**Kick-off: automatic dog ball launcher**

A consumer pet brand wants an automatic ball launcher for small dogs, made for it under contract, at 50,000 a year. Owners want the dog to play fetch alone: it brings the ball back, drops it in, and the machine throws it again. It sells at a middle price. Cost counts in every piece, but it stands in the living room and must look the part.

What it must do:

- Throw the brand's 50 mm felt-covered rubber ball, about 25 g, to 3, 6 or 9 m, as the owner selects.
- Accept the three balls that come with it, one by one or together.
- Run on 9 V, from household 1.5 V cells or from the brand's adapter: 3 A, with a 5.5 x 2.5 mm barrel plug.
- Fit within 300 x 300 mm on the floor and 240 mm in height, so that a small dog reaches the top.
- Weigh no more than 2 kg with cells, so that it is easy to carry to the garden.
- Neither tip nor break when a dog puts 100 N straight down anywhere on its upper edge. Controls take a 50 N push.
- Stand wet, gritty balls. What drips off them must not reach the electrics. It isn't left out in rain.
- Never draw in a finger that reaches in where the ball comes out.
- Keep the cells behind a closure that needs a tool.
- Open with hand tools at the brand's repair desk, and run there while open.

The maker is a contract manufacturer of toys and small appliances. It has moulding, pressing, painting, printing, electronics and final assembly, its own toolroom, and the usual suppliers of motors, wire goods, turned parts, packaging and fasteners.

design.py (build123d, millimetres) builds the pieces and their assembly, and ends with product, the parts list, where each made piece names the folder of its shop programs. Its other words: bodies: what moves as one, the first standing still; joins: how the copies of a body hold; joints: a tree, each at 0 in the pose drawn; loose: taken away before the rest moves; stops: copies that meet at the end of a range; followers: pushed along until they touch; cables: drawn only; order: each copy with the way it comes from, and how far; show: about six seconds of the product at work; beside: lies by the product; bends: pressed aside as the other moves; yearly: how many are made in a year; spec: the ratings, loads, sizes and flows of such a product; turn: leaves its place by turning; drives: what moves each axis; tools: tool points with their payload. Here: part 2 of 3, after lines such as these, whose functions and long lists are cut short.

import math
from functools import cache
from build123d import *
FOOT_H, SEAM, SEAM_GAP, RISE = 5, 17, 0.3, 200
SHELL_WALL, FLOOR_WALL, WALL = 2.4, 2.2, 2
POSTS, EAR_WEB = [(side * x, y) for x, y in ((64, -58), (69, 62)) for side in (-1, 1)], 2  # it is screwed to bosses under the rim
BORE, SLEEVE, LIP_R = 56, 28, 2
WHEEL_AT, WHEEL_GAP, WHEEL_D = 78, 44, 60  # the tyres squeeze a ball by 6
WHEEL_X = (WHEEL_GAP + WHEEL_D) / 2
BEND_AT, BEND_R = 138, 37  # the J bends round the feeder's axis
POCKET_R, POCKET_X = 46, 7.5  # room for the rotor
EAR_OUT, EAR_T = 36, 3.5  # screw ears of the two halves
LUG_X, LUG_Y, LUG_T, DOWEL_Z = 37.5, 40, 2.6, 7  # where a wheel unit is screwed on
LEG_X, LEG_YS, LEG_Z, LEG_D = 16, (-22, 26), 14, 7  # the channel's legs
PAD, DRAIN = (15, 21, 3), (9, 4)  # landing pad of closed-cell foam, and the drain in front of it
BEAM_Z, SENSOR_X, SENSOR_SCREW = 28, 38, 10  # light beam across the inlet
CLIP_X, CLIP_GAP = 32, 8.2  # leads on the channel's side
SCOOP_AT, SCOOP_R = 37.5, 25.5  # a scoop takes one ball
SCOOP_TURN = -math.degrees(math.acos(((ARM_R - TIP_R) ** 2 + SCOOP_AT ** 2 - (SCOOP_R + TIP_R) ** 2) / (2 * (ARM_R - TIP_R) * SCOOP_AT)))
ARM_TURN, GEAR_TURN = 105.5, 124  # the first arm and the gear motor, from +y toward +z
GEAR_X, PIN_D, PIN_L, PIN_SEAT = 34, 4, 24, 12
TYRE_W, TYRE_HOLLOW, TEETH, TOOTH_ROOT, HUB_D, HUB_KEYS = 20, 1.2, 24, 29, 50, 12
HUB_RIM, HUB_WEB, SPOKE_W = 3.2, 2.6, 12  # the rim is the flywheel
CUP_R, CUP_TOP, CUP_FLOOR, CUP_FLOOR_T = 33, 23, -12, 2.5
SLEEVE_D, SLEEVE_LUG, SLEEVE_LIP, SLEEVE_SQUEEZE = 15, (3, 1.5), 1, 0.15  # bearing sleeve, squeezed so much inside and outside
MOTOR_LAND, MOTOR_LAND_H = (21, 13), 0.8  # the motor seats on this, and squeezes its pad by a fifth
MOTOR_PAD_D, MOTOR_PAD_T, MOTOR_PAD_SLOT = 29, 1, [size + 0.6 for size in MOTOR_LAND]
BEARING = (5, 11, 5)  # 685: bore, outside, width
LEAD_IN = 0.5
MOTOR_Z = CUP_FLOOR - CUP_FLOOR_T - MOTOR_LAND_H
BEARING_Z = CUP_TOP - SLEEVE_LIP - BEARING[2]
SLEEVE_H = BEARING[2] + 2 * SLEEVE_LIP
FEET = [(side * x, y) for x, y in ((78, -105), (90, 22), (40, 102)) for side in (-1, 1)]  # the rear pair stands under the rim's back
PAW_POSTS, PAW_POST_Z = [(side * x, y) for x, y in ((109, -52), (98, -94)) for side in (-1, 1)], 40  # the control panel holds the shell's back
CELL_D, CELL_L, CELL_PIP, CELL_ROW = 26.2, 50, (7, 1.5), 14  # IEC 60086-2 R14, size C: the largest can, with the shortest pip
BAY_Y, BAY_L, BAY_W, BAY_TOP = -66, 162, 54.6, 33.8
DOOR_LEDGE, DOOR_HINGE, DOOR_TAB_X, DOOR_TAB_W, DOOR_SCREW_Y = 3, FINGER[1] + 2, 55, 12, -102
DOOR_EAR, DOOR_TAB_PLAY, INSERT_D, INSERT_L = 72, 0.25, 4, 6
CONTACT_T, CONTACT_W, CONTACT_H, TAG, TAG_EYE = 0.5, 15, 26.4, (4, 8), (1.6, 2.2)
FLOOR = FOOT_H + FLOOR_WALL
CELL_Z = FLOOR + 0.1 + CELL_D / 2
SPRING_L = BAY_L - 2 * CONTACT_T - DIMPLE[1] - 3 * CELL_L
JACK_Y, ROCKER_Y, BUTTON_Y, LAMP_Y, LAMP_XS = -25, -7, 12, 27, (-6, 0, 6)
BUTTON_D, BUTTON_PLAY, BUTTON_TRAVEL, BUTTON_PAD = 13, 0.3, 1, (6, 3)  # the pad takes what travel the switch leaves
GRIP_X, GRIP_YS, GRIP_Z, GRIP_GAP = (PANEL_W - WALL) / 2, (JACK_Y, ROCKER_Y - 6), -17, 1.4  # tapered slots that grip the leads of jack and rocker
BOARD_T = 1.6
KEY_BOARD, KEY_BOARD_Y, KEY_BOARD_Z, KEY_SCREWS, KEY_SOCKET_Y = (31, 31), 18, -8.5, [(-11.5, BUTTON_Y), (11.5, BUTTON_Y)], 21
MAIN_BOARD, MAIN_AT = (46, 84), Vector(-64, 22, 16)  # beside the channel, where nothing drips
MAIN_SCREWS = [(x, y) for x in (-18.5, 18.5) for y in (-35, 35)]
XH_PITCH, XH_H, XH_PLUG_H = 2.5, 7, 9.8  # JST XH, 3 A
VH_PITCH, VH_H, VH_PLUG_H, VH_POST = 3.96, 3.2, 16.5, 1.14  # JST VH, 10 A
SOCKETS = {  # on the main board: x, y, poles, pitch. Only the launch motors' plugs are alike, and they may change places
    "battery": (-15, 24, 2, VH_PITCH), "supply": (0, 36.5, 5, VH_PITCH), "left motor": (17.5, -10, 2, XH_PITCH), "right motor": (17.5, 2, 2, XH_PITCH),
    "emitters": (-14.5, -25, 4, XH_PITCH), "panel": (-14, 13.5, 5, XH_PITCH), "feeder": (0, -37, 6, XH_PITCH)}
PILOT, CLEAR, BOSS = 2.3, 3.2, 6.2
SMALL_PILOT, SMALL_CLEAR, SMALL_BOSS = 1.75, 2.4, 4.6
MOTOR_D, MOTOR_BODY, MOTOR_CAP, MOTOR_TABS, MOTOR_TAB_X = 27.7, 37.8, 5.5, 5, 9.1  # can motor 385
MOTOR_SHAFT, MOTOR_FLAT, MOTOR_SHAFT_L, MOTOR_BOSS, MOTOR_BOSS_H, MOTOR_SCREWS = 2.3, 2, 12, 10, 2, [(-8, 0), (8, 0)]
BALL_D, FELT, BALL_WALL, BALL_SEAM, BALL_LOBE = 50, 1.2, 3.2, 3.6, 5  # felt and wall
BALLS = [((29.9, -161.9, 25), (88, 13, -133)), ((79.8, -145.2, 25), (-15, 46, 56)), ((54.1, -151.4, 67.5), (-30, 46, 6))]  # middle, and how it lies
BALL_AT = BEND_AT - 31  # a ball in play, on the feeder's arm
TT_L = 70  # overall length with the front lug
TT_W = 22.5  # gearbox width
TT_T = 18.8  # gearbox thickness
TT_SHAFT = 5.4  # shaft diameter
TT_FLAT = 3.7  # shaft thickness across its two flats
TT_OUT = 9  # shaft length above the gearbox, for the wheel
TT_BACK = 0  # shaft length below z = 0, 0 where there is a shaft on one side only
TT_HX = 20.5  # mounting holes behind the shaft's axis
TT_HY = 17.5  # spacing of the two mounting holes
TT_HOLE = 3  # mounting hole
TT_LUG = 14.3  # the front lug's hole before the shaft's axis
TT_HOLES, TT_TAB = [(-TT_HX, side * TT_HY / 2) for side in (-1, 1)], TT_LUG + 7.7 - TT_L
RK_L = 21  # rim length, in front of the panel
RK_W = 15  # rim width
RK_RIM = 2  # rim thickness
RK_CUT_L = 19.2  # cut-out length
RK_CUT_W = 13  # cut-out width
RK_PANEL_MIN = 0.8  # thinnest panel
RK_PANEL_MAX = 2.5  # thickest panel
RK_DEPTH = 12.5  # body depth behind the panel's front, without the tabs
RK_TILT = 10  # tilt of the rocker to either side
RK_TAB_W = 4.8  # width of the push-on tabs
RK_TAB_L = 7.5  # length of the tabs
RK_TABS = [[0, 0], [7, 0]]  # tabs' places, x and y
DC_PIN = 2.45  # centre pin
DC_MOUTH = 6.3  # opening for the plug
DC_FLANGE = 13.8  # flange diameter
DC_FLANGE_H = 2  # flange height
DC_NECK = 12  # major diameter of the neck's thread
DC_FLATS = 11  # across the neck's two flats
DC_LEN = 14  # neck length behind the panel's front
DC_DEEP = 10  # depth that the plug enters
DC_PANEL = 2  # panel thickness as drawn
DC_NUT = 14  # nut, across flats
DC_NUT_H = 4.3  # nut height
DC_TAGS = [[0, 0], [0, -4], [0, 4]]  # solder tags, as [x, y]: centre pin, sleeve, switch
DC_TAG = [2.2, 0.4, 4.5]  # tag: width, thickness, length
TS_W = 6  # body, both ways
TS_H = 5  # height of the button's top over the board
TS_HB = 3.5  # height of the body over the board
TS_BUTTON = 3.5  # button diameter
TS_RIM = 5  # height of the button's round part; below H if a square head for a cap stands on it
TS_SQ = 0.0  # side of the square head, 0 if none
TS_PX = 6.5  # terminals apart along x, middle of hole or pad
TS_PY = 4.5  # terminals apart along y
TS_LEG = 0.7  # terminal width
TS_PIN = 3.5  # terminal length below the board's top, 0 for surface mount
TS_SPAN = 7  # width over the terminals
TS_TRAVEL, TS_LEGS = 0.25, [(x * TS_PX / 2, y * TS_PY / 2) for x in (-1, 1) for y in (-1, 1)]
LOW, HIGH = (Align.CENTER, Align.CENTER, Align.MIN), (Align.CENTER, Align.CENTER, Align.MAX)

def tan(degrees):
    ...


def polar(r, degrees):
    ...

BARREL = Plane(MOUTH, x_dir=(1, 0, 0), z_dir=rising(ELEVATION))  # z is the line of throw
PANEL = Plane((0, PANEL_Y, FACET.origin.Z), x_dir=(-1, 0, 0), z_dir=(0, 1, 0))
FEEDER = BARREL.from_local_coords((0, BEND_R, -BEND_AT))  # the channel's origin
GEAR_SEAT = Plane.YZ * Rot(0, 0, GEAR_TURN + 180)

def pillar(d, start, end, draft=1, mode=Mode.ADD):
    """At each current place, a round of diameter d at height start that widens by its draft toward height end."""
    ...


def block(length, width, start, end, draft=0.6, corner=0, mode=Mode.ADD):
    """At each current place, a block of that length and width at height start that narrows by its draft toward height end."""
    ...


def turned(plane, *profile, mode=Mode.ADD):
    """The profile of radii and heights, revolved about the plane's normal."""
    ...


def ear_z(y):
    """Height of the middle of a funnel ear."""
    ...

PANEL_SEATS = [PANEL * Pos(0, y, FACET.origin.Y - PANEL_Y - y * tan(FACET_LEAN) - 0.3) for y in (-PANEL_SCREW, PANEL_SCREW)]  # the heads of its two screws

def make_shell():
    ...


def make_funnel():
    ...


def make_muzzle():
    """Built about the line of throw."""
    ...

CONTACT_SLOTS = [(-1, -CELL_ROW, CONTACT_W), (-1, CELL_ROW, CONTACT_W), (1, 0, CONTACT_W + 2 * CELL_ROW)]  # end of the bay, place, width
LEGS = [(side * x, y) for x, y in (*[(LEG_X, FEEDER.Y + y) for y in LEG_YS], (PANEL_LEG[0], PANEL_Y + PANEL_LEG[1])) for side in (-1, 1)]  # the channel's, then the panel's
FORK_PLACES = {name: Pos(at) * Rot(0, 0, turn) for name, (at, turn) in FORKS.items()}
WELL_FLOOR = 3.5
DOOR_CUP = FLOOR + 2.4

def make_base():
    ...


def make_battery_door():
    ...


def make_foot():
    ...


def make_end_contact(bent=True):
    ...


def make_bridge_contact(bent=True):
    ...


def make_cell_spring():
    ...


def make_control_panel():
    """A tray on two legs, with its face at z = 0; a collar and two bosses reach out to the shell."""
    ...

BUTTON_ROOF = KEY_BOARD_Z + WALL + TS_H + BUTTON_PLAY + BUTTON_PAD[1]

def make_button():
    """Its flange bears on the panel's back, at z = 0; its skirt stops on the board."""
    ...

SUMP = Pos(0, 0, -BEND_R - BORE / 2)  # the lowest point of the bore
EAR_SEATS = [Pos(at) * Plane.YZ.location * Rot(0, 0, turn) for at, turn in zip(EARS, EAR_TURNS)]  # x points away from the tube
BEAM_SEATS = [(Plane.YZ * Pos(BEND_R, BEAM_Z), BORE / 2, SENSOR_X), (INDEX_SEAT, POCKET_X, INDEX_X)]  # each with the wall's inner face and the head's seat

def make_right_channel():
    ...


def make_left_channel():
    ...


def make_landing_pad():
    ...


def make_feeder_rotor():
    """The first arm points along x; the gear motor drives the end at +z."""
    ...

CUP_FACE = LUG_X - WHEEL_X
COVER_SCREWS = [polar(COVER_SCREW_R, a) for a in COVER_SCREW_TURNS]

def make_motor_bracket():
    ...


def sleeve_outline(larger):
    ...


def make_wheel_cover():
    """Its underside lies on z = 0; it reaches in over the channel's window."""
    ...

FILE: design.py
@cache
def make_bearing_sleeve():
    """It is pushed into the cover first, by sight; its flared mouth then goes over the bearing."""
    r, top = BEARING[1] / 2 - SLEEVE_SQUEEZE, SLEEVE_H - SLEEVE_LIP
    with BuildPart() as sleeve:
        extrude(sleeve_outline(SLEEVE_SQUEEZE), SLEEVE_H - 2 * LEAD_IN, taper=0.6)
        extrude(sleeve.faces().sort_by(Axis.Z)[-1], 2 * LEAD_IN, taper=25)
        turned(Plane.XY, (0, 0), (r + 0.7, 0), (r, SLEEVE_LIP), (r, top), (r - 1.1, top), (r - 1.1, SLEEVE_H), (0, SLEEVE_H), mode=Mode.SUBTRACT)
    return sleeve.part


@cache
def make_motor_pad():
    with BuildPart() as pad:
        with BuildSketch():
            Circle(MOTOR_PAD_D / 2)
            SlotOverall(*MOTOR_PAD_SLOT, mode=Mode.SUBTRACT)  # round the bracket's land
        extrude(amount=MOTOR_PAD_T)
    return pad.part


@cache
def make_wheel_hub():
    r, half, foot, shaft_end = HUB_D / 2, TYRE_W / 2, MOTOR_Z + MOTOR_BOSS_H + 0.8, MOTOR_Z + MOTOR_SHAFT_L
    rim, web = r - HUB_RIM, HUB_WEB / 2
    with BuildPart() as hub:
        turned(Plane.XY, (0, foot), (3, foot), (3.2, -web), (rim, -web), (rim + 0.15, -half), (r - 0.15, -half), (r, 0), (r - 0.15, half), (rim + 0.15, half), (rim, web),
               (3.3, web), (3.1, BEARING_Z), (0, BEARING_Z))
        pillar(BEARING[0] + 0.09, BEARING_Z, BEARING_Z + BEARING[2], -0.55)  # wedges into the bearing, up to its shoulder
        chamfer(hub.edges().sort_by(Axis.Z)[-1], 0.4)
        for side in (1, -1):
            with PolarLocations(r, HUB_KEYS):
                block(3.4, 1.8, 0, side * (half - 2))
            with PolarLocations(r + 1.9, HUB_KEYS):
                block(1.3, 5.4, 0, side * (half - 2))  # T-shaped keys, so that the tyre can't swell off at speed
            with PolarLocations((r + 1) / 2, 6):
                block(r - 4, 1.4, 0, side * SPOKE_W / 2)  # spokes
        pillar(2.2, shaft_end + 2, BEARING_Z + BEARING[2], 0.55, Mode.SUBTRACT)
        with BuildSketch(Plane.XY.offset(foot)):
            Circle(MOTOR_SHAFT / 2 - 0.015)  # pressed home on the shaft: the flat drives it, and the bearing keeps it on
            with Locations((0, MOTOR_FLAT - MOTOR_SHAFT / 2)):
                Rectangle(3, 1, align=(Align.CENTER, Align.MIN), mode=Mode.SUBTRACT)
        extrude(amount=shaft_end - foot, mode=Mode.SUBTRACT)
        pillar(1.2, foot + 2 * LEAD_IN + 0.2, foot, 41, Mode.SUBTRACT)  # leads the shaft in, past its flat too
    return hub.part


@cache
def make_tyre():
    r, half = WHEEL_D / 2, TYRE_W / 2
    with BuildPart() as tyre:
        with BuildSketch(Plane.XZ):
            with BuildLine():
                ThreePointArc((r + TYRE_HOLLOW, -half), (r, 0), (r + TYRE_HOLLOW, half))
                Polyline((r + TYRE_HOLLOW, half), (HUB_D / 2 - 1, half), (HUB_D / 2 - 1, -half), (r + TYRE_HOLLOW, -half))
            make_face()
        revolve(axis=Axis.Z)
        with BuildSketch():
            with PolarLocations(TOOTH_ROOT, TEETH, 180 / TEETH):
                Polygon((0, 0), (2.6, -2.6 * tan(52)), (2.6, 2.6 * tan(52)), align=None)
        extrude(amount=half, both=True, mode=Mode.SUBTRACT)
        add(make_wheel_hub(), mode=Mode.SUBTRACT)
    return tyre.part


# ======== Boards

def poles(count, x=0, y=0, pitch=XH_PITCH):
    return [(x + pitch * (k - (count - 1) / 2), y) for k in range(count)]


@cache
def make_main_board():
    with BuildPart() as board:
        with BuildSketch():
            RectangleRounded(*MAIN_BOARD, 2)
            with Locations(*MAIN_SCREWS):
                Circle(CLEAR / 2, mode=Mode.SUBTRACT)
            for x, y, count, pitch in SOCKETS.values():
                with Locations(*poles(count, x, y, pitch)):
                    Circle(0.85 if pitch == VH_PITCH else 0.5, mode=Mode.SUBTRACT)
        extrude(amount=BOARD_T)
    return board.part


@cache
def make_button_board():
    """In the panel's x and y."""
    with BuildPart() as board:
        with BuildSketch():
            with Locations((0, KEY_BOARD_Y)):
                RectangleRounded(*KEY_BOARD, 2)
            with Locations(*KEY_SCREWS):
                Circle(SMALL_CLEAR / 2, mode=Mode.SUBTRACT)
            with Locations(*poles(5, 0, KEY_SOCKET_Y), *[(x, BUTTON_Y + y) for x, y in TS_LEGS]):
                Circle(0.5, mode=Mode.SUBTRACT)
            with Locations(*[(x + side * 1.27, LAMP_Y) for x in LAMP_XS for side in (-1, 1)]):
                Circle(0.45, mode=Mode.SUBTRACT)
        extrude(amount=BOARD_T)
    return board.part


# ======== Bought parts

def cross_recess(d, top, depth):
    with BuildSketch(Plane.XY.offset(top)) as cross:
        Rectangle(d, 0.22 * d)
        Rectangle(0.22 * d, d)
    extrude(cross.sketch, -depth, mode=Mode.SUBTRACT)


@cache
def make_screw(d, length, pointed=True):
    """Pan head; the shank points to -z."""
    head, high = (1.9 * d, 0.83 * d) if pointed else {2.5: (5, 2.1), 3: (5.6, 2.4)}[d]
    tip = [(0.1 * d, -length), (d / 2, 0.8 * d - length)] if pointed else [(d / 2 - 0.3, -length), (d / 2, 0.3 - length)]
    with BuildPart() as screw:
        turned(Plane.XY, (0, -length), *tip, (d / 2, 0), (head / 2, 0), (head / 2, 0.55 * high), (0.33 * head, high), (0, high))
        cross_recess(d, high, 0.55 * high)
    return screw.part


@cache
def make_flush_screw(d, length):
    """Countersunk, ISO 7050; the top of its head lies on z = 0."""
    with BuildPart() as screw:
        turned(Plane.XY, (0, -length), (0.1 * d, -length), (d / 2, 0.8 * d - length), (d / 2, -1.6), (2.75, -0.3), (2.75, 0), (0, 0))
        cross_recess(d, 0, 1.1)
    return screw.part


@cache
def make_door_insert():
    with BuildPart() as insert:
        Cylinder(INSERT_D / 2, INSERT_L, align=HIGH)  # without its knurl, which is 4.4 across
        Cylinder(1.5, INSERT_L, align=HIGH, mode=Mode.SUBTRACT)
    return insert.part


@cache
def make_feeder_pin():
    """Three grooves swell the half that is driven in."""
    with BuildPart() as pin:
        Cylinder(PIN_D / 2, PIN_L, align=LOW)
        chamfer(pin.edges().filter_by(GeomType.CIRCLE), 0.4)
        with Locations((0, 0, 1)):
            Cylinder(PIN_D / 2 + 0.045, PIN_SEAT - 1, align=LOW)  # the ridges stand 0.1 proud, beside the grooves only
            with PolarLocations(PIN_D / 2, 3):
                Box(0.5, 0.5, PIN_SEAT - 1, rotation=(0, 0, 45), align=LOW, mode=Mode.SUBTRACT)
    return pin.part


@cache
def make_button_pad():
    with BuildPart() as pad:
        Cone(BUTTON_PAD[0] / 2 - 0.5, BUTTON_PAD[0] / 2, BUTTON_PAD[1], align=HIGH)
    return pad.part


@cache
def make_bearing_ring(inner, outer):
    with BuildPart() as race:
        Cylinder(outer / 2, BEARING[2], align=LOW)
        Cylinder(inner / 2, BEARING[2], align=LOW, mode=Mode.SUBTRACT)
        chamfer(race.edges().filter_by(GeomType.CIRCLE), 0.15)
    return race.part


@cache
def make_launch_motor():
    with BuildPart() as motor:
        Cylinder(MOTOR_D / 2, MOTOR_BODY - MOTOR_CAP, align=HIGH)
        fillet(motor.edges().sort_by(Axis.Z)[-1], 0.9)
        pillar(MOTOR_D - 1, MOTOR_CAP - MOTOR_BODY, -MOTOR_BODY, 0)  # end cap
        pillar(MOTOR_BOSS, -MOTOR_BODY - MOTOR_TABS / 2, MOTOR_BOSS_H, 0)  # both bearings
        pillar(MOTOR_SHAFT + 0.04, -3, MOTOR_BOSS_H, 0, Mode.SUBTRACT)
        with Locations(*[(side * MOTOR_TAB_X, 0, -MOTOR_BODY) for side in (-1, 1)]):
            Box(0.4, 2.8, MOTOR_TABS, align=HIGH)
        with Locations(*MOTOR_SCREWS):
            Cylinder(1.25, 3, align=HIGH, mode=Mode.SUBTRACT)
    return motor.part


@cache
def make_launch_shaft():
    with BuildPart() as shaft:
        pillar(MOTOR_SHAFT, -2.9, MOTOR_SHAFT_L, 0)
        chamfer(shaft.edges().sort_by(Axis.Z)[-1], 0.2)
        with Locations((0, MOTOR_FLAT - MOTOR_SHAFT / 2, MOTOR_BOSS_H + 0.5)):
            Box(3, 1, MOTOR_SHAFT_L, align=(Align.CENTER, Align.MIN, Align.MIN), mode=Mode.SUBTRACT)
    return shaft.part


@cache
def make_motor_capacitor():
    """Its legs lie across the motor's tabs."""
    with BuildPart() as capacitor:
        Cylinder(0.3, 2 * MOTOR_TAB_X + 1, rotation=(0, 90, 0))
        with Locations((0, 2, 0)):
            Cylinder(2.6, 2.2)
    return capacitor.part


def make_tt_gearbox():
    with BuildPart() as box:
        with Locations((-7.5, 0, TT_T / 2)):
            Box(37.6, TT_W, TT_T)
        fillet(box.edges().filter_by(Axis.Z).group_by(Axis.X)[-1], 5)
        fillet(box.edges().filter_by(Axis.Z).group_by(Axis.X)[0], 1.5)
        chamfer(box.faces().sort_by(Axis.Z)[-1].edges() + box.faces().sort_by(Axis.Z)[0].edges(), 0.5)
        with BuildSketch(Plane.XY.offset(TT_T / 2 + 2)):
            with Locations((-7.5, 0)):
                Rectangle(50, 50)
                RectangleRounded(37, TT_W - 0.6, 4.7, mode=Mode.SUBTRACT)
        extrude(amount=0.3, mode=Mode.SUBTRACT)  # parting line of the two halves
        with Locations((TT_LUG - 3, 0, TT_T / 2)):
            Box(6, 5.4, 3)  # front lug
        with Locations((TT_LUG, 0, TT_T / 2)):
            Cylinder(2.7, 3)
            Cylinder(TT_HOLE / 2, 4, mode=Mode.SUBTRACT)
        with Locations((0, 0, TT_T)):
            Cylinder(4.5, 0.8)  # ring round the shaft
        with Locations((-11, 0, -1)):
            Cylinder(2, 2)  # locating peg
        with Locations((-16, TT_W / 2 - 0.1, TT_T / 2), (-16, 0.1 - TT_W / 2, TT_T / 2)):
            Box(2, 1.8, 3)  # hooks for the strap
        with Locations((-TT_HX, TT_HY / 2, 0), (-TT_HX, -TT_HY / 2, 0)):
            Cylinder(TT_HOLE / 2, 3 * TT_T, mode=Mode.SUBTRACT)
        Cylinder(TT_SHAFT / 2 + 0.1, 3 * TT_T, mode=Mode.SUBTRACT)
    return box.part


def make_tt_motor():
    end = TT_LUG + 2.7 - TT_L + 1  # inside the strap
    with BuildPart() as motor:
        with BuildSketch(Plane.YZ.offset(-26.3)):
            Circle(10.1)
            Rectangle(21, 15.1, mode=Mode.INTERSECT)
        extrude(amount=end + 28.3)
        with BuildSketch(Plane.YZ.offset(end + 2)):
            Circle(5)  # rear bearing
        extrude(amount=-1)
        with Locations((end + 4, 0, 8.2), (end + 4, 0, -8.2)):
            Box(0.4, 2.2, 2)  # solder tabs
    return motor.part.moved(Location((0, 0, TT_T / 2)))


def make_tt_strap():
    end = TT_LUG + 2.7 - TT_L
    with BuildPart() as strap:
        with Locations(((end - 14) / 2, 0, TT_T / 2)):
            Box(-14 - end, TT_W + 1.8, 5.4)
        with Locations((end + 31, 0, TT_T / 2)):
            Box(60, TT_W + 0.2, 6, mode=Mode.SUBTRACT)
        with Locations((-16, 0, TT_T / 2)):
            Box(2.4, TT_W + 4, 3.4, mode=Mode.SUBTRACT)  # windows that catch the hooks
    return strap.part


def make_tt_shaft():
    with BuildPart() as shaft:
        with BuildSketch(Plane.XY.offset(-TT_BACK)):
            Circle(TT_SHAFT / 2)
            Rectangle(TT_FLAT, TT_SHAFT, mode=Mode.INTERSECT)
        extrude(amount=TT_BACK + TT_T + TT_OUT)
        with Locations((0, 0, TT_T / 2)):
            Cylinder(TT_SHAFT / 2, TT_T - 1)  # round in its bearings
        with Locations((0, 0, TT_T + TT_OUT), (0, 0, -TT_BACK)):
            Cylinder(0.9, 14, mode=Mode.SUBTRACT)  # for the wheel's screw
    return shaft.part


@cache
def make_beam_head():
    """Emitter or receiver: the lens points to -z, the lug lies at +y and the leads leave at -y."""
    with BuildPart() as head:
        Box(10, 10, 8, align=LOW)
        with BuildSketch():
            with Locations((0, SENSOR_SCREW / 2 + 1)):
                SlotOverall(SENSOR_SCREW + 6, 8, rotation=90)
            with Locations((0, SENSOR_SCREW)):
                Circle(SMALL_CLEAR / 2, mode=Mode.SUBTRACT)
        extrude(amount=3)
        Cylinder(2, 5, align=HIGH)
        fillet(head.edges().sort_by(Axis.Z)[0], 1.5)
    return head.part


def make_rk_housing():
    with BuildPart() as housing:
        with Locations((0, 0, RK_RIM / 2)):
            Box(RK_L, RK_W, RK_RIM)
        fillet(housing.edges().filter_by(Axis.Z), 1)
        chamfer(housing.faces().sort_by(Axis.Z)[-1].edges(), 0.5)
        with Locations((0, 0, -RK_DEPTH / 2)):
            Box(RK_CUT_L - 0.3, RK_CUT_W - 0.3, RK_DEPTH)
        with BuildSketch(Plane.XZ):  # snap wedges at both ends; their slopes take every panel thickness
            end = RK_CUT_L / 2 - 0.2
            Polygon((end, -RK_PANEL_MIN), (end + 0.75, -RK_PANEL_MAX - 0.4), (end, -RK_DEPTH * 0.65), align=None)
            mirror(about=Plane.YZ)
        extrude(amount=RK_CUT_W * 0.22, both=True)
        with Locations((0, 0, -2.5 - RK_L / 10)):  # well for the rocker
            Box(RK_CUT_L - 2.3, RK_CUT_W - 1.7, RK_L, align=(Align.CENTER, Align.CENTER, Align.MIN), mode=Mode.SUBTRACT)
        with Locations(Location((0, 0, RK_RIM / 2), (90, 0, 0))):
            Cylinder(0.65, RK_CUT_W - 0.8, mode=Mode.SUBTRACT)  # the rocker's pivots snap in here
        with Locations(*[(x, y, -RK_DEPTH - RK_TAB_L / 2) for x, y in RK_TABS]):
            Box(0.8, RK_TAB_W, RK_TAB_L)
        with Locations(*[Location((x, y, -RK_DEPTH - RK_TAB_L * 0.6), (0, 90, 0)) for x, y in RK_TABS]):
            Cylinder(RK_TAB_W / 7, 2, mode=Mode.SUBTRACT)
    return housing.part


def make_rk_rocker():
    r, slope = RK_CUT_L / 2 - 1.3, math.tan(math.radians(RK_TILT))
    top = RK_RIM / 2 + 0.3  # height of the V's bottom above the pivot
    with BuildPart() as level:
        with BuildSketch(Plane.XZ):
            Circle(r)
            Polygon((0, top), (r, top + r * slope), (r, -2), (-r, -2), (-r, top + r * slope), align=None, mode=Mode.INTERSECT)
        extrude(amount=RK_CUT_W / 2 - 1, both=True)
        with Locations(Location((0, 0, 0), (90, 0, 0))):
            Cylinder(0.6, RK_CUT_W - 0.9)
        with BuildSketch(Plane(Location((0.55 * r, 0, top + 0.55 * r * slope), (0, -RK_TILT, 0)))):
            Rectangle(r * 0.4, 0.6)  # I: on
        extrude(amount=-0.2, mode=Mode.SUBTRACT)
        with BuildSketch(Plane(Location((-0.55 * r, 0, top + 0.55 * r * slope), (0, RK_TILT, 0)))):
            Circle(r * 0.2)  # O: off
            Circle(r * 0.2 - 0.5, mode=Mode.SUBTRACT)
        extrude(amount=-0.2, mode=Mode.SUBTRACT)
    with BuildPart() as rocker:
        with Locations(Location((0, 0, RK_RIM / 2), (0, -RK_TILT, 0))):
            add(level.part)
    return rocker.part


def make_dc_body():
    with BuildPart() as body:
        Cylinder(DC_NECK / 2, DC_LEN, align=(Align.CENTER, Align.CENTER, Align.MAX))
        Box(DC_NECK, DC_FLATS, 2 * DC_LEN, mode=Mode.INTERSECT)  # two flats keep it from turning
        Cylinder(DC_FLANGE / 2, DC_FLANGE_H, align=(Align.CENTER, Align.CENTER, Align.MIN))
        chamfer(body.edges().group_by(Axis.Z)[-1], 0.5)
        with Locations((0, 0, DC_FLANGE_H)):
            Cylinder(DC_MOUTH / 2, DC_DEEP, align=(Align.CENTER, Align.CENTER, Align.MAX), mode=Mode.SUBTRACT)
    return body.part


def make_dc_metal():
    wide, thick, long = DC_TAG
    with BuildPart() as metal:
        with Locations((0, 0, DC_FLANGE_H - DC_DEEP)):
            Cylinder(DC_PIN / 2, DC_DEEP - 1, align=(Align.CENTER, Align.CENTER, Align.MIN))
        fillet(metal.edges().group_by(Axis.Z)[-1], 0.3 * DC_PIN)
        for x, y in DC_TAGS:
            with Locations((x, y, -DC_LEN - long / 2)):
                Box(wide, thick, long)
            with Locations(Location((x, y, -DC_LEN - 0.65 * long), (90, 0, 0))):
                Cylinder(0.28 * wide, 2, mode=Mode.SUBTRACT)  # wire eye
    return metal.part


def make_dc_nut():
    with BuildPart() as nut:
        with BuildSketch(Plane.XY.offset(-DC_PANEL)):
            RegularPolygon(DC_NUT / 2, 6, major_radius=False, rotation=30)
            Circle(DC_NECK / 2 + 0.02, mode=Mode.SUBTRACT)
        extrude(amount=-DC_NUT_H)
    return nut.part


def make_ts_body():
    side, pin = TS_W / 2, TS_PX / 2
    leg = [(side - 0.3, 1), (side - 0.3, 1.3), (side + 0.7, 1.3), (side + 0.7, 0.3), (TS_SPAN / 2, 0.3), (TS_SPAN / 2, 0), (side + 0.4, 0), (side + 0.4, 1)]
    if TS_PIN:  # kinked, so that it holds in the board until it is soldered
        leg = [(side - 0.3, 1), (side - 0.3, 1.3), (pin + 0.15, 1.3), (pin + 0.15, 0), (TS_SPAN / 2, -1), (pin + 0.15, -2), (pin + 0.1, -TS_PIN),
               (pin - 0.1, -TS_PIN), (pin - 0.15, -2), (TS_SPAN / 2 - 0.3, -1), (pin - 0.15, 0), (pin - 0.15, 1)]
    with BuildPart() as body:
        with Locations((0, 0, (TS_HB - 0.4) / 2)):
            Box(TS_W, TS_W, TS_HB - 0.4)
        with Locations((0, 0, TS_HB - 0.2)):
            Box(TS_W - 0.3, TS_W - 0.3, 0.4)  # the steel cover
        with Locations(*[(s * 0.38 * TS_W, t * 0.38 * TS_W, TS_HB + 0.1) for s in (-1, 1) for t in (-1, 1)]):
            Cylinder(0.07 * TS_W, 0.2)  # the pegs that rivet it on
        with Locations((0, 0, TS_HB)):
            Cylinder(TS_BUTTON / 2 + 0.1, 2.6, mode=Mode.SUBTRACT)
        for y in (-TS_PY / 2, TS_PY / 2):
            with BuildSketch(Plane.XZ.offset(y)):
                with BuildLine():
                    Polyline(*leg, close=True)
                make_face()
                mirror(about=Plane.YZ)
            extrude(amount=TS_LEG / 2, both=True)
    return body.part


def make_ts_button():
    with BuildPart() as button:
        with Locations((0, 0, TS_HB - 0.8)):
            Cylinder(TS_BUTTON / 2, TS_RIM - TS_HB + 0.8, align=(Align.CENTER, Align.CENTER, Align.MIN))
        chamfer(button.faces().sort_by(Axis.Z)[-1].edges(), 0.15)
        if TS_SQ:
            with Locations((0, 0, (TS_RIM + TS_H) / 2)):
                Box(TS_SQ, TS_SQ, TS_H - TS_RIM)  # a cap presses onto it
    return button.part


@cache
def make_lamp():
    """A 3 mm LED on its legs, which stand on the board at z = 0."""
    stand = -KEY_BOARD_Z - 5
    with BuildPart() as lamp:
        pillar(3, stand, stand + 5.2, 0)
        fillet(lamp.edges().sort_by(Axis.Z)[-1], 1.4)
        pillar(3.8, stand, stand + 1, 0)
        with Locations((-1.27, 0, stand), (1.27, 0, stand)):
            Box(0.6, 0.6, stand + 3, align=HIGH)
    return lamp.part


def plug_outline(count, tight=0):
    with BuildSketch() as outline:
        Rectangle(XH_PITCH * count + 0.7 + tight, 4.1 + tight)
        with Locations((0, -2.05)):
            Rectangle(XH_PITCH * count - 2, 1.7)  # key
    return outline.sketch


@cache
def make_socket(count):
    with BuildPart() as socket:
        Box(XH_PITCH * count + 2.4, 5.75, XH_H, align=LOW)
        extrude(Plane.XY.offset(2) * plug_outline(count), XH_H, mode=Mode.SUBTRACT)
        with Locations(*poles(count)):
            Box(0.64, 0.64, 3.4, align=HIGH)
    return socket.part


@cache
def make_plug(count):
    with BuildPart() as plug:
        extrude(Plane.XY.offset(2) * plug_outline(count, 0.04), XH_PLUG_H - 2)
        with Locations((0, 0, XH_PLUG_H)):
            Box(XH_PITCH * count + 2.3, 4.1, 0.8, align=HIGH)  # grip
    return plug.part


@cache
def make_vh_socket(count):
    length = VH_PITCH * count - 0.06
    with BuildPart() as socket:
        with Locations((0, -1.4)):
            Box(length, 6.8, VH_H, align=LOW)
        with Locations((0, 2.85)):
            Box(length - 2.4, 1.7, 9.4, align=LOW)  # the wall that the plug latches on
        with Locations(*[(x, y, -3.7) for x, y in poles(count, pitch=VH_PITCH)]):
            Box(VH_POST, VH_POST, 14.6, align=LOW)
    return socket.part


@cache
def make_vh_plug(count):
    with BuildPart() as plug:
        with Locations((0, -1.4, VH_H)):
            Box(VH_PITCH * count - 0.06, 6.6, VH_PLUG_H - VH_H, align=LOW)
        with Locations((0, 3.3, 11)):
            Box(4, 3, 1.2, align=LOW)
        with Locations((0, 4.3, 6.5)):
            Box(4, 1, 9, align=LOW)  # latch, without its hook
        with Locations(*[(x, y, VH_H) for x, y in poles(count, pitch=VH_PITCH)]):
            Box(VH_POST - 0.04, VH_POST - 0.04, 8.5, align=LOW, mode=Mode.SUBTRACT)
    return plug.part


@cache
def make_cell():
    """The minus end lies on z = 0."""
    with BuildPart() as cell:
        Cylinder(CELL_D / 2, CELL_L - CELL_PIP[1], align=LOW)
        fillet(cell.edges().filter_by(GeomType.CIRCLE), 1)
        Cylinder(CELL_PIP[0] / 2, CELL_L, align=LOW)
    return cell.part


@cache
def make_ball_core():
    with BuildPart() as core:
        Sphere(BALL_D / 2 - FELT)
        Sphere(BALL_D / 2 - FELT - BALL_WALL, mode=Mode.SUBTRACT)
    return core.part


@cache
def make_ball_felt():
    """One of the two panels: four arcs bound its waist and its two round ends."""
    r, (c, s) = BALL_D / 2, polar(1, BALL_LOBE)
    middles = [Vector(*polar(c, 90 * k), s * (-1) ** k) for k in range(4)]
    arcs = []
    for k, middle in enumerate(middles):
        along, aside = polar(r, middles[0].get_angle(middles[1]) / 2 + math.degrees(BALL_SEAM / BALL_D) * (-1) ** k)
        ways = (middles[k - 1], Vector(0, 0, (-1) ** k), middles[(k + 1) % 4])
        arcs.append(Edge.make_three_point_arc(*[middle * along + (way - middle * middle.dot(way)).normalized() * aside for way in ways]))
    globe = Solid.make_sphere(r, Plane((0, 0, 0), x_dir=(0, 0, -1), z_dir=(1, 0, 0))).face()
    with BuildPart() as felt:
        add(Solid.thicken(min(globe.split_by_perimeter(Wire(arcs), keep=Keep.BOTH), key=lambda face: face.area), -FELT))
    return felt.part


# ======== Where things stand

CHANNEL = Pos(FEEDER)
WHEELS = [Plane(BARREL.from_local_coords((side * WHEEL_X, 0, -WHEEL_AT)), x_dir=(side, 0, 0), z_dir=BARREL.y_dir).location for side in (-1, 1)]
MOTORS = [wheel * Pos(0, 0, MOTOR_Z) for wheel in WHEELS]
ROTOR = CHANNEL * Plane.YZ.location * Rot(0, 0, ARM_TURN)
GEARBOX = CHANNEL * GEAR_SEAT * Pos(0, 0, GEAR_X + TT_T) * Rot(180, 0, 0)
BEAM = [CHANNEL * seat * Rot(0, 90 - 90 * side, 0) * Pos(0, 0, top) for seat, _, top in BEAM_SEATS for side in (-1, 1)]  # emitter and receiver at the inlet, then at the rotor
CONTROLS = PANEL.location
JACK, ROCKER = CONTROLS * Pos(0, JACK_Y), CONTROLS * Pos(0, ROCKER_Y)
KEYS = CONTROLS * Pos(0, 0, KEY_BOARD_Z)
KEY_SOCKET = KEYS * Pos(0, KEY_SOCKET_Y, -BOARD_T) * Rot(180, 0, 0)
PLUGS = {name: Pos(MAIN_AT) * Pos(x, y, BOARD_T) for name, (x, y, *_) in SOCKETS.items()}
CONTACTS = [Plane((end * BAY_L / 2, BAY_Y + y, BAY_TOP), x_dir=(0, -end, 0), z_dir=(-end, 0, 0)).location for end, y, _ in CONTACT_SLOTS]
ROWS = [Plane((-way * (BAY_L / 2 - CONTACT_T), BAY_Y + way * CELL_ROW, CELL_Z), z_dir=(way, 0, 0)).location for way in (-1, 1)]  # from each spring toward plus
BALL_PLACES = [Location(at, turn) for at, turn in BALLS] + [BARREL.location * Pos(0, (BALL_D - BORE) / 2, -BALL_AT)]
UPWARD = Rot(180, 0, 0)


def at(place, *point):
    return (place * Pos(*point)).position


def way(place, *direction):
    return at(place, *direction) - place.position


if __name__ == "__main__":
    assembly = Compound(children=[
        Pos() * make_base(),  # Base-1
        Pos() * make_shell(),  # Shell-1
        Pos() * make_funnel(),  # Funnel-1
        *[Pos(x, y, ear_z(y) - EAR_WEB / 2) * UPWARD * make_screw(2.9, 9.5) for x, y in POSTS],  # Funnel screw
        BARREL.location * make_muzzle(),  # Muzzle-1
        *[Pos(x, y, FOOT_H) * make_foot() for x, y in FEET],  # Foot
        *[Pos(x, y, PAW_POST_Z - WELL_FLOOR) * UPWARD * make_screw(2.9, 13) for x, y in PAW_POSTS],  # Case screw
        Pos() * make_battery_door(),  # Battery door-1
        Pos(0, DOOR_SCREW_Y, DOOR_CUP) * UPWARD * make_door_insert(),  # Door insert-1
        Pos(0, DOOR_SCREW_Y, DOOR_CUP - WALL) * UPWARD * make_screw(3, 8, False),  # Door screw-1
        *[place * make_end_contact() for place in CONTACTS[:2]],  # End contact

        CONTACTS[2] * make_bridge_contact(),  # Bridge contact-1
        *[row * make_cell_spring() for row in ROWS],  # Cell spring
        *[row * Pos(0, 0, SPRING_L + k * CELL_L) * make_cell() for row in ROWS for k in range(3)],  # Cell
        CHANNEL * make_left_channel(),  # Left channel-1
        CHANNEL * make_right_channel(),  # Right channel-1
        *[CHANNEL * seat * Pos(0, 0, EAR_T) * make_screw(2.9, 9.5) for seat in EAR_SEATS],  # Channel screw
        *[Pos(x, y, LEG_Z - WALL) * UPWARD * make_screw(2.9, 9.5) for x, y in LEGS],  # Leg screw
        CHANNEL * SUMP * Pos(0, 0, -PAD[2]) * make_landing_pad(),  # Landing pad-1
        ROTOR * make_feeder_rotor(),  # Feeder rotor-1
        ROTOR * Pos(0, 0, -POCKET_X - PIN_SEAT) * make_feeder_pin(),  # Feeder pin-1
        GEARBOX * make_tt_gearbox(),  # Feeder gearbox-1
        GEARBOX * make_tt_motor(),  # Feeder motor-1
        GEARBOX * make_tt_strap(),  # Feeder motor strap-1
        ROTOR * Pos(0, 0, GEAR_X + TT_T) * UPWARD * make_tt_shaft(),  # Feeder shaft-1
        *[GEARBOX * Pos(hole) * UPWARD * make_screw(2.9, 32) for hole in TT_HOLES],  # Gearbox screw
        *[head * make_beam_head() for head in BEAM[::2]],  # Beam emitter
        *[head * make_beam_head() for head in BEAM[1::2]],  # Beam receiver
        *[head * Pos(0, SENSOR_SCREW, 3) * make_screw(2.2, 9.5) for head in BEAM],  # Sensor screw
        *[wheel * make_motor_bracket() for wheel in WHEELS],  # Motor bracket
        *[wheel * Pos(CUP_FACE + LUG_T, y, 0) * Rot(0, 90, 0) * make_screw(2.9, 9.5) for wheel in WHEELS for y in (-LUG_Y, LUG_Y)],  # Bracket screw
        *[motor * Pos(0, 0, MOTOR_LAND_H - MOTOR_PAD_T) * make_motor_pad() for motor in MOTORS],  # Motor pad
        *[motor * make_launch_motor() for motor in MOTORS],  # Launch motor
        *[motor * make_launch_shaft() for motor in MOTORS],  # Launch shaft
        *[motor * Pos(0, 1.7, -MOTOR_BODY - 3.8) * make_motor_capacitor() for motor in MOTORS],  # Motor capacitor
        *[wheel * Pos(*hole, CUP_FLOOR) * make_screw(2.5, 6, False) for wheel in WHEELS for hole in MOTOR_SCREWS],  # Motor screw
        *[wheel * make_wheel_hub() for wheel in WHEELS],  # Wheel hub
        *[wheel * make_tyre() for wheel in WHEELS],  # Tyre
        *[wheel * Pos(0, 0, BEARING_Z) * make_bearing_ring(BEARING[0], 6.9) for wheel in WHEELS],  # Bearing inner ring
        *[wheel * Pos(0, 0, BEARING_Z) * make_bearing_ring(7, BEARING[1]) for wheel in WHEELS],  # Bearing outer ring
        *[wheel * Pos(0, 0, CUP_TOP - SLEEVE_H) * make_bearing_sleeve() for wheel in WHEELS],  # Bearing sleeve
        *[wheel * Pos(0, 0, CUP_TOP) * make_wheel_cover() for wheel in WHEELS],  # Wheel cover
        *[wheel * Pos(*hole, CUP_TOP + WALL) * make_screw(2.9, 9.5) for wheel in WHEELS for hole in COVER_SCREWS],  # Cover screw
        Pos(MAIN_AT) * make_main_board(),  # Main board-1
        *[Pos(MAIN_AT) * Pos(x, y, BOARD_T) * make_screw(2.9, 9.5) for x, y in MAIN_SCREWS],  # Board screw
        PLUGS["battery"] * make_vh_socket(2),  # Pack socket-1
        PLUGS["battery"] * make_vh_plug(2),  # Pack plug-1
        PLUGS["supply"] * make_vh_socket(5),  # Supply socket-1
        PLUGS["supply"] * make_vh_plug(5),  # Supply plug-1
        *[PLUGS[name] * make_socket(2) for name in ("left motor", "right motor")],  # Two-pole socket
        *[PLUGS[name] * make_plug(2) for name in ("left motor", "right motor")],  # Two-pole plug
        PLUGS["emitters"] * make_socket(4),  # Four-pole socket-1
        PLUGS["emitters"] * make_plug(4),  # Four-pole plug-1
        PLUGS["feeder"] * make_socket(6),  # Six-pole socket-1
        PLUGS["feeder"] * make_plug(6),  # Six-pole plug-1
        *[place * make_socket(5) for place in (PLUGS["panel"], KEY_SOCKET)],  # Five-pole socket
        *[place * make_plug(5) for place in (PLUGS["panel"], KEY_SOCKET)],  # Five-pole plug
        CONTROLS * make_control_panel(),  # Control panel-1
        *[seat * make_flush_screw(2.9, 9.5) for seat in PANEL_SEATS],  # Panel screw
        CONTROLS * Pos(0, BUTTON_Y, -WALL) * make_button(),  # Distance button-1
        CONTROLS * Pos(0, BUTTON_Y, BUTTON_ROOF - WALL) * make_button_pad(),  # Button pad-1
        KEYS * Pos(0, 0, -BOARD_T) * make_button_board(),  # Button board-1
        *[KEYS * Pos(x, y, -BOARD_T) * UPWARD * make_screw(2.2, 8) for x, y in KEY_SCREWS],  # Button board screw
        KEYS * Pos(0, BUTTON_Y) * make_ts_body(),  # Tact switch-1
        KEYS * Pos(0, BUTTON_Y) * make_ts_button(),  # Tact plunger-1
        *[KEYS * Pos(x, LAMP_Y) * make_lamp() for x in LAMP_XS],  # Range lamp
        ROCKER * make_rk_housing(),  # Power switch-1
        ROCKER * make_rk_rocker(),  # Power rocker-1
        JACK * make_dc_body(),  # Power jack-1
        JACK * make_dc_metal(),  # Jack contacts-1
        JACK * make_dc_nut(),  # Jack nut-1
        *[place * make_ball_core() for place in BALL_PLACES],  # Ball core
        *[place * turn * make_ball_felt() for place in BALL_PLACES for turn in (Rot(), Rot(180, 0, 90))],  # Ball felt
    ])


# ======== Wiring

def wires(d, colours, starts, leave, route, ends, arrive, across):
    """Leads side by side: each leaves its terminal, follows the route, spread across it, and arrives at its other end."""
    found = []
    for k, (colour, start, end) in enumerate(zip(colours, starts, ends)):
        aside = Vector(across) * (d + 0.3) * (k - (len(colours) - 1) / 2)
        points = [start, *(Vector(p) + aside for p in route), end]
        ways = [Vector(leave), *((b - p).normalized() + (p - a).normalized() for a, p, b in zip(points, points[1:], points[2:])), Vector(arrive)]
        found.append({"d": d, "finish": f"{colour} plastic", "through": [["frame", list(p), list(w.normalized())] for p, w in zip(points, ways)]})
    return found


def pins(place, count, pitch=XH_PITCH):
    return [at(place, x, y, VH_PLUG_H if pitch == VH_PITCH else XH_PLUG_H) for x, y in poles(count, pitch=pitch)]


def to_board(name, first, d, colours, starts, leave, route, across=(1, 0, 0)):
    """To that plug, from its pole number first on."""
    return wires(d, colours, starts, leave, route, pins(PLUGS[name], *SOCKETS[name][2:])[first - 1:], (0, 0, -1), across)


def fork(name, high=6.5):
    return [at(FORK_PLACES[name], 0, y, high) for y in (-4, 4)]


def clip(side, y):
    """Down through the fork on the channel's side."""
    return [at(CHANNEL, side * CLIP_X, BEND_R + y, z) for z in (8, -2)]


def grip(y):
    """Through a slot behind the control panel."""
    return [at(CONTROLS, GRIP_X + x, y, GRIP_Z) for x in (-3, 3)]


def motor_tabs(side):
    return [at(MOTORS[side > 0], side * x, 0, -MOTOR_BODY - MOTOR_TABS) for x in (-MOTOR_TAB_X, MOTOR_TAB_X)]


def head_leads(k):
    return [at(BEAM[k], x, -5, 1.5) for x in (-0.65, 0.65)]


def down_left(k):
    """From the channel's left side to the emitters' plug."""
    return [*clip(-1, 2.6 * k - 1.3), (-41, 42 + 3 * k, 68), (-64 + 4 * k, 19 + k, 52), (-79 + 5 * k, 2, 42)]


def under_channel(k):
    """From the channel's right side along the floor to the feeder's plug; the low run sheds drops."""
    high, at_plug = 6.2 + 2 * k, ((-59, -12, 37), (-55, -14, 41), (-64, -14, 43))[k]  # the inlet receiver's pair passes under the motor's
    return [*clip(1, 2.6 * (1 - k)), (38 - 2 * k, 54 - 2 * k, 50), (34 - 2 * k, 57, 19 + 2 * k), *fork("behind", high), (-22, 57, FLOOR + high + 0.5), (-34, 47, FLOOR + high + 0.5),
            *fork("beside", high)[::-1], (-37, 6, 24 + 2 * k), (-46, -9, 36 + 2 * k), at_plug]


POWER, SIGNAL, PAIR, BEAM_PAIR = 1.4, 1, ("red", "black"), ("yellow", "black")  # leads of AWG 22, which both XH and VH contacts take, and AWG 26
TAG_TIP = (4.8, 5.4)  # where a lead is soldered to an end contact
ASKEW = Vector(1, -1, 1).normalized()
CABLES = [
    *to_board("left motor", 1, POWER, PAIR, motor_tabs(-1), (0, 0.6, -1), [(-56, -76, 41.5), *fork("left motor"), (-55, -24, 48), (-48, 2, 42)]),
    *to_board("right motor", 1, POWER, PAIR, motor_tabs(1), (0, 0.6, -1),
              [(45, -78, 41.5), *fork("crossing"), (-24, -72, 41.5), (-42, -67, 41.5), *fork("right motor"), (-44, -24, 49), (-45, 12, 46)], Vector(1, 1, 0).normalized()),
    *to_board("battery", 1, POWER, PAIR[::-1], [at(contact, 0, *TAG_TIP) for contact in CONTACTS[1::-1]], (0.4, 1, 0.3),
              [(-76, -36, 42), (-90, -20, 26), *fork("battery"), (-93, 22, 30), (-88, 33, 47), (-81, 43, 47)]),
    *to_board("emitters", 1, SIGNAL, BEAM_PAIR, head_leads(2), way(BEAM[2], 0, -1, 0), [(-24, -12, 127), (-32, -2, 131), (-34, 22, 122), *down_left(0)], (0, 1, 0)),
    *to_board("emitters", 3, SIGNAL, BEAM_PAIR, head_leads(0), (1, 0, -2), down_left(1), (0, 1, 0)),
    *to_board("feeder", 3, SIGNAL, BEAM_PAIR, head_leads(1), (-1, 0, -2), under_channel(0), ASKEW),
    *to_board("feeder", 5, SIGNAL, PAIR, [at(GEARBOX, TT_TAB, -1.1, TT_T / 2 + z) for z in (8.8, -8.8)], way(GEARBOX, 0, -1, 0),
              [(41, 10, 134), (34, 32, 120), *under_channel(1)], ASKEW),
    *to_board("feeder", 1, SIGNAL, BEAM_PAIR, head_leads(3), way(BEAM[3], 0, -1, 0), [(21, -11, 128), (26, 0, 132), (30, 20, 123), (32, 37, 112), *under_channel(2)], ASKEW),
    *to_board("supply", 1, POWER, ("brown", "black", "red"), [at(JACK, DC_TAG[0] / 2, y, GRIP_Z) for _, y in DC_TAGS[::-1]], PANEL.x_dir,
              [*grip(GRIP_YS[0]), (-44, 88, 72), (-63, 68, 54)], (0, -1, 0)),
    *to_board("supply", 4, POWER, ("red", "red"), [at(ROCKER, x, -RK_TAB_W / 2, GRIP_Z) for x, _ in RK_TABS], way(ROCKER, 0.6, -1, 0),
              [*grip(GRIP_YS[1]), (-41, 85, 82), (-55, 65, 56)], (0, -1, 0)),
    *to_board("panel", 1, SIGNAL, ("green", "green", "green", "white", "black"), pins(KEY_SOCKET, 5)[::-1], -PANEL.z_dir,
              [(-4, 84.5, 116), (-26, 83, 101), (-56, 60, 78), (-75, 40, 56)]),
]


def copies(name, count, first=1):
    return [f"{name}-{k}" for k in range(first, first + count)]


def made(folder, material, finish, **more):
    return {"folder": folder, "material": material, "finish": finish, **more}


def bought(name, material, finish, grams, **more):
    return {"bought": name, "material": material, "finish": finish, "grams": grams, **more}


def put(names, comes_from, travel=40, **more):
    return {"put": [names] if isinstance(names, str) else names, "from": list(Vector(comes_from)), "travel": travel, **more}


def wheel_unit(k):
    """Built aside: motor, bracket, wheel and cover."""
    up = BARREL.y_dir
    return {"group": f"wheel unit {k}", "steps": [
        {"put": [f"Launch motor-{k}", f"Launch shaft-{k}"]}, put(f"Motor capacitor-{k}", -up, 10), put(f"Motor pad-{k}", up, 20), put(f"Motor bracket-{k}", up, 30),
        put(copies("Motor screw", 2, 2 * k - 1), up),
        {"group": f"wheel {k}", "steps": [{"put": [f"Wheel hub-{k}"]}, {"put": [f"Tyre-{k}"], "in_place": "poured"}]},  # the tyre is injected over the hub
        put(f"@wheel {k}", up),
        put([f"Bearing inner ring-{k}", f"Bearing outer ring-{k}"], up, 10),
        {"group": f"cover {k}", "steps": [{"put": [f"Wheel cover-{k}"]}, put(f"Bearing sleeve-{k}", -up, 15)]}, put(f"@cover {k}", up, 15),
        put(copies("Cover screw", 3, 3 * k - 2), up, 15)]}


WHITE, LIME = "#f4f3f6 plastic", "#cfe02a plastic"
UP, DOWN, RIGHT, LEFT, BEHIND, AHEAD = (0, 0, 1), (0, 0, -1), (1, 0, 0), (-1, 0, 0), (0, 1, 0), (0, -1, 0)
LAUNCH_MOTOR = "small brushed DC motor 385, 12 V, 15000 rpm, flatted shaft"  # ordered with this winding and a flat; on 9 V it gives three quarters of its speed and stall torque, and on tired cells, at 6 V, half
MOTOR_KT, MOTOR_LIMIT = 0.0076, 1.1  # N m for each ampere; the amperes at which the board limits it
WHEEL_RPM = (2800, 4000, 6500)  # for throws of 3, 6 and 9 m
GEAR_MOTOR = "TT gear motor 1:220, 3-6 V, 45 rpm, shaft on one side"
POWER_SWITCH = "rectangular rocker switch 21 x 15, cut-out 19.2 x 13, 1-pole, 10 A"
DC_SOCKET = "DC barrel socket, panel 5.5 x 2.5, M12, 24 V 5 A"
TACT_SWITCH = "tactile switch 6 x 6 x 5, through-hole, 3.2 N"
BALL = "mini tennis ball 50 mm, felt over rubber"
XH_SIZES, VH_SIZES = (("Two-pole", 2), ("Four-pole", 4), ("Five-pole", 5), ("Six-pole", 6)), (("Pack", 2), ("Supply", 5))
SOCKET_COPIES = [f"{word} socket-1" for word, _ in XH_SIZES + VH_SIZES] + ["Two-pole socket-2"]
PLUG_COPIES = [name.replace("socket", "plug") for name in SOCKET_COPIES]
BALL_COPIES = [[f"Ball core-{k}", *copies("Ball felt", 2, 2 * k - 1)] for k in range(1, len(BALL_PLACES) + 1)]

product = {
    "name": "Automatic dog ball launcher",
    "yearly": 50000,
    "pieces": {
        "Base": made("base", "ABS", WHITE),
        "Shell": made("shell", "ABS", WHITE),
        "Funnel": made("funnel", "ABS", WHITE),
        "Muzzle": made("muzzle", "ABS", LIME),
        "Foot": made("foot", "rubber NR", "black rubber"),
        "Battery door": made("battery_door", "ABS", WHITE),
        "End contact": made("end_contact", "brass C260", "nickel", set=True),
        "Bridge contact": made("bridge_contact", "brass C260", "nickel", set=True),
        "Cell spring": made("cell_spring", "spring steel", "nickel"),
        "Left channel": made("left_channel", "ABS", WHITE),
        "Right channel": made("right_channel", "ABS", WHITE),
        "Landing pad": made("landing_pad", "foam", "dark grey foam"),
        "Feeder rotor": made("feeder_rotor", "acetal (POM)", "#b4b4b6 plastic"),  # pigmented, so that it stops the beam
        "Motor bracket": made("motor_bracket", "ABS", "black plastic"),
        "Motor pad": made("motor_pad", "rubber NR", "black rubber"),
        "Wheel hub": made("wheel_hub", "PA6-GF30", "black plastic"),
        "Tyre": made("tyre", "TPE", "#6f6b66 rubber"),
        "Bearing sleeve": made("bearing_sleeve", "silicone", "light grey rubber"),
        "Wheel cover": made("wheel_cover", "ABS", "black plastic"),
        "Control panel": made("control_panel", "ABS", WHITE),
        "Distance button": made("distance_button", "ABS", LIME),
        "Main board": made("main_board", "FR4", "green"),
        "Button board": made("button_board", "FR4", "green"),
        "Case screw": {"bought": "TAPPING 2.9x13"},
        **{name: {"bought": "TAPPING 2.9x9.5"} for name in ("Channel screw", "Leg screw", "Funnel screw", "Bracket screw", "Cover screw", "Board screw")},
        "Panel screw": bought("countersunk tapping screw ISO 7050 ST2.9 x 9.5", "steel", "zinc steel", 0.45, threads=[{"male": True, "d": 2.9, "pitch": -1.1, "from": [0, 0, -1.6], "to": [0, 0, -9.5]}]),
        "Door screw": {"bought": "ISO7045 M3x8"},
        "Door insert": {"bought": "INSERT M3x6"},
        "Gearbox screw": {"bought": "TAPPING 2.9x32"},
        "Sensor screw": {"bought": "TAPPING 2.2x9.5"},
        "Button board screw": {"bought": "TAPPING 2.2x8"},
        "Motor screw": {"bought": "ISO7045 M2.5x6"},  # bought with a nylon locking patch, which the name leaves out
        "Feeder pin": bought("grooved pin ISO 8741 4 x 24, grooved over half its length", "stainless steel 303", "stainless steel", 2.4),
        "Button pad": {"bought": "FOOT 6x3"},
        "Bearing inner ring": {"bought": "BEARING 685"},
        "Bearing outer ring": {"bought": "BEARING 685"},
        "Launch motor": bought(LAUNCH_MOTOR, "steel", "zinc steel", 75.2, threads=[{"male": False, "d": 2.5, "pitch": 0.45, "from": [x, y, 0], "to": [x, y, -3]} for x, y in MOTOR_SCREWS]),
        "Launch shaft": bought(LAUNCH_MOTOR, "steel", "steel", 0.5),
        "Motor capacitor": bought("ceramic disc capacitor 100 nF 50 V", "ceramic", "orange plastic", 0.2),
        "Feeder gearbox": bought(GEAR_MOTOR, "abs", "yellow plastic", 11),
        "Feeder motor strap": bought(GEAR_MOTOR, "pc", "clear", 0.4, flexible=True),
        "Feeder motor": bought(GEAR_MOTOR, "zinc steel", "zinc steel", 17),
        "Feeder shaft": bought(GEAR_MOTOR, "nylon", "white plastic", 0.8),
        "Beam emitter": bought("infrared break-beam sensor, emitter, 3 mm, 3.3 V 10 mA", "abs", "black plastic", 1.5),
        "Beam receiver": bought("infrared break-beam sensor, phototransistor receiver, 3 mm, 3.3 V", "abs", "black plastic", 1.5),
        **{f"{word} socket": bought(f"JST XH header, {count} pins, 3 A", "pa66", "white plastic", 0.15 * count) for word, count in XH_SIZES},
        **{f"{word} plug": bought(f"JST XH keyed plug, {count} pins, 3 A", "pa66", "white plastic", 0.12 * count) for word, count in XH_SIZES},
        **{f"{word} socket": bought(f"JST VH header, {count} pins, 10 A", "pa66", "white plastic", 0.35 * count) for word, count in VH_SIZES},
        **{f"{word} plug": bought(f"JST VH keyed plug, {count} pins, 10 A", "pa66", "white plastic", 0.45 * count) for word, count in VH_SIZES},
        "Tact switch": bought(TACT_SWITCH, "pa6", "black plastic", 0.25),
        "Tact plunger": bought(TACT_SWITCH, "pom", "grey plastic", 0.03),
        "Range lamp": bought("LED lamp 3 mm, green, 2 V 5 mA", "epoxy", "green plastic", 0.15),
        "Power switch": bought(POWER_SWITCH, "pa66", "black plastic", 2.8),
        "Power rocker": bought(POWER_SWITCH, "pa66", "black plastic", 0.9),
        "Power jack": bought(DC_SOCKET, "pa6, glass-filled", "black plastic", 2.01, threads=[{"male": True, "d": DC_NECK, "pitch": 1, "from": [0, 0, -DC_LEN], "to": [0, 0, 0]}]),
        "Jack contacts": bought(DC_SOCKET, "brass, nickel-plated", "nickel", 0.55),
        "Jack nut": bought(DC_SOCKET, "brass, nickel-plated", "nickel", 2.07, threads=[{"male": False, "d": DC_NECK, "pitch": 1, "from": [0, 0, -DC_PANEL - DC_NUT_H], "to": [0, 0, -DC_PANEL]}]),
        "Cell": bought("alkaline cell C (LR14), 1.5 V", "steel", "dark blue paint", 67),
        "Ball core": bought(BALL, "rubber", "#f0eee8 rubber", 21, prop=True),
        "Ball felt": bought(BALL, "felt", "#dcf500 felt", 2, prop=True),
    },
    "bodies": {
        "frame": ["Base-1"],
        "feeder": ["Feeder rotor-1", "Feeder shaft-1"],
        **{f"{side} wheel": [f"{name}-{k}" for name in ("Wheel hub", "Tyre", "Launch shaft", "Bearing inner ring")] for k, side in ((1, "left"), (2, "right"))},
        "rocker": ["Power rocker-1"],
        "button": ["Distance button-1", "Button pad-1"],
        "plunger": ["Tact plunger-1"],
        "ball": BALL_COPIES[3],
    },
    "joins": [
        ["Muzzle-1", "Left channel-1", "snap"], ["Muzzle-1", "Right channel-1", "snap"],
        *[[foot, "Base-1", "snap"] for foot in copies("Foot", len(FEET))],
        ["Cell spring-1", "Bridge contact-1", "solder"], ["Cell spring-2", "End contact-2", "solder"],
        *[[contact, "Base-1", "stake"] for contact in (*copies("End contact", 2), "Bridge contact-1")],
        ["Door insert-1", "Base-1", "press"],  # it is melted in, on its knurl
        ["Landing pad-1", "Left channel-1", "glue"], ["Button pad-1", "Distance button-1", "glue"],
        ["Feeder pin-1", "Left channel-1", "press"], ["Feeder rotor-1", "Feeder shaft-1", "press"],
        *[join for k in (1, 2) for join in (
            [f"Wheel hub-{k}", f"Launch shaft-{k}", "press"], [f"Tyre-{k}", f"Wheel hub-{k}", "overmould"], [f"Bearing inner ring-{k}", f"Wheel hub-{k}", "press"],
            [f"Bearing outer ring-{k}", f"Bearing sleeve-{k}", "press"], [f"Bearing sleeve-{k}", f"Wheel cover-{k}", "press"],
            [f"Motor capacitor-{k}", f"Launch motor-{k}", "solder"])],
        *[[socket, "Main board-1", "solder"] for socket in SOCKET_COPIES],
        *[[plug, socket, "press"] for plug, socket in zip(PLUG_COPIES + ["Five-pole plug-2"], SOCKET_COPIES + ["Five-pole socket-2"])],  # held by their contacts and a friction lock
        *[[part, "Button board-1", "solder"] for part in ("Five-pole socket-2", "Tact switch-1", *copies("Range lamp", 3))],
        ["Power switch-1", "Control panel-1", "snap"],
        ["Ball felt-6", "Ball felt-2", "rests"], ["Ball felt-6", "Ball felt-4", "rests"],
    ],
    "joints": [
        {"name": "feeder", "type": "hinge", "on": "frame", "moves": "feeder", "at": list(FEEDER), "axis": LEFT},
        {"name": "left wheel", "type": "hinge", "on": "frame", "moves": "left wheel", "at": list(WHEELS[0].position), "axis": list(-BARREL.y_dir)},
        {"name": "right wheel", "type": "hinge", "on": "frame", "moves": "right wheel", "at": list(WHEELS[1].position), "axis": list(BARREL.y_dir)},
        {"name": "rocker", "type": "hinge", "on": "frame", "moves": "rocker", "at": list(at(ROCKER, 0, 0, RK_RIM / 2)), "axis": UP, "range": [0, 2 * RK_TILT]},
        {"name": "button", "type": "slide", "on": "frame", "moves": "button", "at": list(at(CONTROLS, 0, BUTTON_Y, 0)), "axis": AHEAD, "range": [0, BUTTON_TRAVEL]},
        {"name": "plunger", "type": "slide", "on": "frame", "moves": "plunger", "at": list(at(KEYS, 0, BUTTON_Y, TS_H)), "axis": AHEAD, "range": [0, TS_TRAVEL]},
        {"name": "ball", "type": "slide", "on": "frame", "moves": "ball", "at": list(BALL_PLACES[3].position), "axis": list(BARREL.z_dir), "range": [0, 260], "loose": True},
    ],
    "stops": [{"joint": "button", "at": 0, "between": ["Distance button-1", "Control panel-1"]}, {"joint": "button", "at": BUTTON_TRAVEL, "between": ["Distance button-1", "Button board-1"]}],
    "followers": [{"joint": "plunger", "between": ["Tact plunger-1", "Button pad-1"], "toward": -1}],
    "bends": [[part, tyre] for part in BALL_COPIES[3][1:] for tyre in copies("Tyre", 2)],  # the hollow rubber ball gives way to the tyres
    "drives": [
        {"joint": "feeder", "by": ["Feeder gearbox-1", "Feeder shaft-1"], "rated": 0.06, "peak": 0.25, "speed": 210, "brake": False},
        *[{"joint": f"{side} wheel", "by": [f"Launch motor-{k}", f"Launch shaft-{k}"], "rated": 0.008, "peak": round(MOTOR_KT * MOTOR_LIMIT, 4), "speed": 6 * WHEEL_RPM[-1], "brake": False} for k, side in ((1, "left"), (2, "right"))],
    ],
    "tools": [{"on": "Feeder rotor-1", "at": list(at(ROTOR, *polar(SCOOP_AT, SCOOP_TURN + 120), 0)), "payload_kg": 0.025}],
    # Rails: 9 V, 3 A at most, from six C cells (lead "battery") through the resettable fuse F4, or from the adapter, whose plug parts the cells' minus in the jack.
    # It passes the rocker (lead "supply"), which is the stop and cuts every drive, the fuse F1 and Q5, which blocks reversed poles. All on it works from 4.5 V and
    # bears 30 V; above 13 V the controller U2 keeps the drives off. 3.3 V, 40 mA, from U1, for the controller, beams and lamps.
    # Each motor's current is limited and measured, and the controller stops a blocked motor within a second. Launch motors: Q1 and Q2, each with a shunt at which
    # a comparator in U2 ends the pulse at 1.1 A; leads "left motor" and "right motor"; they start softly enough to keep the rail above 5 V, and the feeder stays still if one draws current outside its pulses. Feeder motor: bridge U3,
    # pulsed to 6 V, 1 A, which is 0.7 A from the rail; lead "feeder", poles 5 and 6. Beams at inlet and rotor: Q4, lead "emitters"; inputs PA2 and PA3, lead "feeder", poles 3 and 4, 1 and 2.
    # Button and lamps: lead "panel".
    "cables": CABLES,
    "beside": [name for ball in BALL_COPIES[:2] for name in ball],
    "order": [
        {"put": ["Base-1"]},
        put(copies("Foot", len(FEET)), DOWN, 10),
        put("Door insert-1", DOWN, 10),
        {"group": "bridge", "steps": [{"put": ["Bridge contact-1"]}, put("Cell spring-1", LEFT, 10)]}, put("@bridge", DOWN, 45),
        {"group": "minus", "steps": [{"put": ["End contact-2"]}, put("Cell spring-2", RIGHT, 10)]}, put("@minus", DOWN, 45),
        put("End contact-1", DOWN, 45),
        {"group": "main board", "steps": [{"put": ["Main board-1"]}, put(SOCKET_COPIES, UP, 10)]},
        put("@main board", UP), put(copies("Board screw", 4), UP, 15),
        {"group": "channel", "steps": [
            {"put": ["Left channel-1"]}, put("Feeder pin-1", RIGHT), put("Landing pad-1", RIGHT, 20),
            {"group": "right half", "steps": [
                {"put": ["Right channel-1"]}, put(copies("Beam receiver", 2), RIGHT, 15), put(["Sensor screw-2", "Sensor screw-4"], RIGHT, 15),
                put(["Feeder gearbox-1", "Feeder motor-1", "Feeder motor strap-1", "Feeder shaft-1"], RIGHT, 20),
                put(copies("Gearbox screw", 2), RIGHT), put("Feeder rotor-1", LEFT)]},
            put("@right half", RIGHT, 30), put(copies("Channel screw", 6), RIGHT, 15),
            put(copies("Beam emitter", 2), LEFT, 15), put(["Sensor screw-1", "Sensor screw-3"], LEFT, 15),
            wheel_unit(1), put("@wheel unit 1", LEFT), put(copies("Bracket screw", 2), LEFT, 15),
            wheel_unit(2), put("@wheel unit 2", RIGHT), put(copies("Bracket screw", 2, 3), RIGHT, 15)]},
        put("@channel", UP, 190), put(copies("Leg screw", 4), DOWN, 20),
        {"group": "controls", "steps": [
            {"put": ["Control panel-1"]}, put(["Power switch-1", "Power rocker-1"], BEHIND, 25), put(["Power jack-1", "Jack contacts-1"], BEHIND, 25), put("Jack nut-1", AHEAD, 25),
            put("Distance button-1", AHEAD, 15), put("Button pad-1", AHEAD, 15),
            {"group": "button board", "steps": [
                {"put": ["Button board-1"]}, put(["Tact switch-1", "Tact plunger-1"], BEHIND, 10), put(copies("Range lamp", 3), BEHIND, 10), put("Five-pole socket-2", AHEAD, 10)]},
            put("@button board", AHEAD, 20), put(copies("Button board screw", 2), AHEAD, 15), put("Five-pole plug-2", AHEAD, 10)]},
        put("@controls", UP, 130), put(copies("Leg screw", 2, 5), DOWN, 20),
        put(PLUG_COPIES, UP, 15),  # no lead goes to the shell, so the machine can be run open
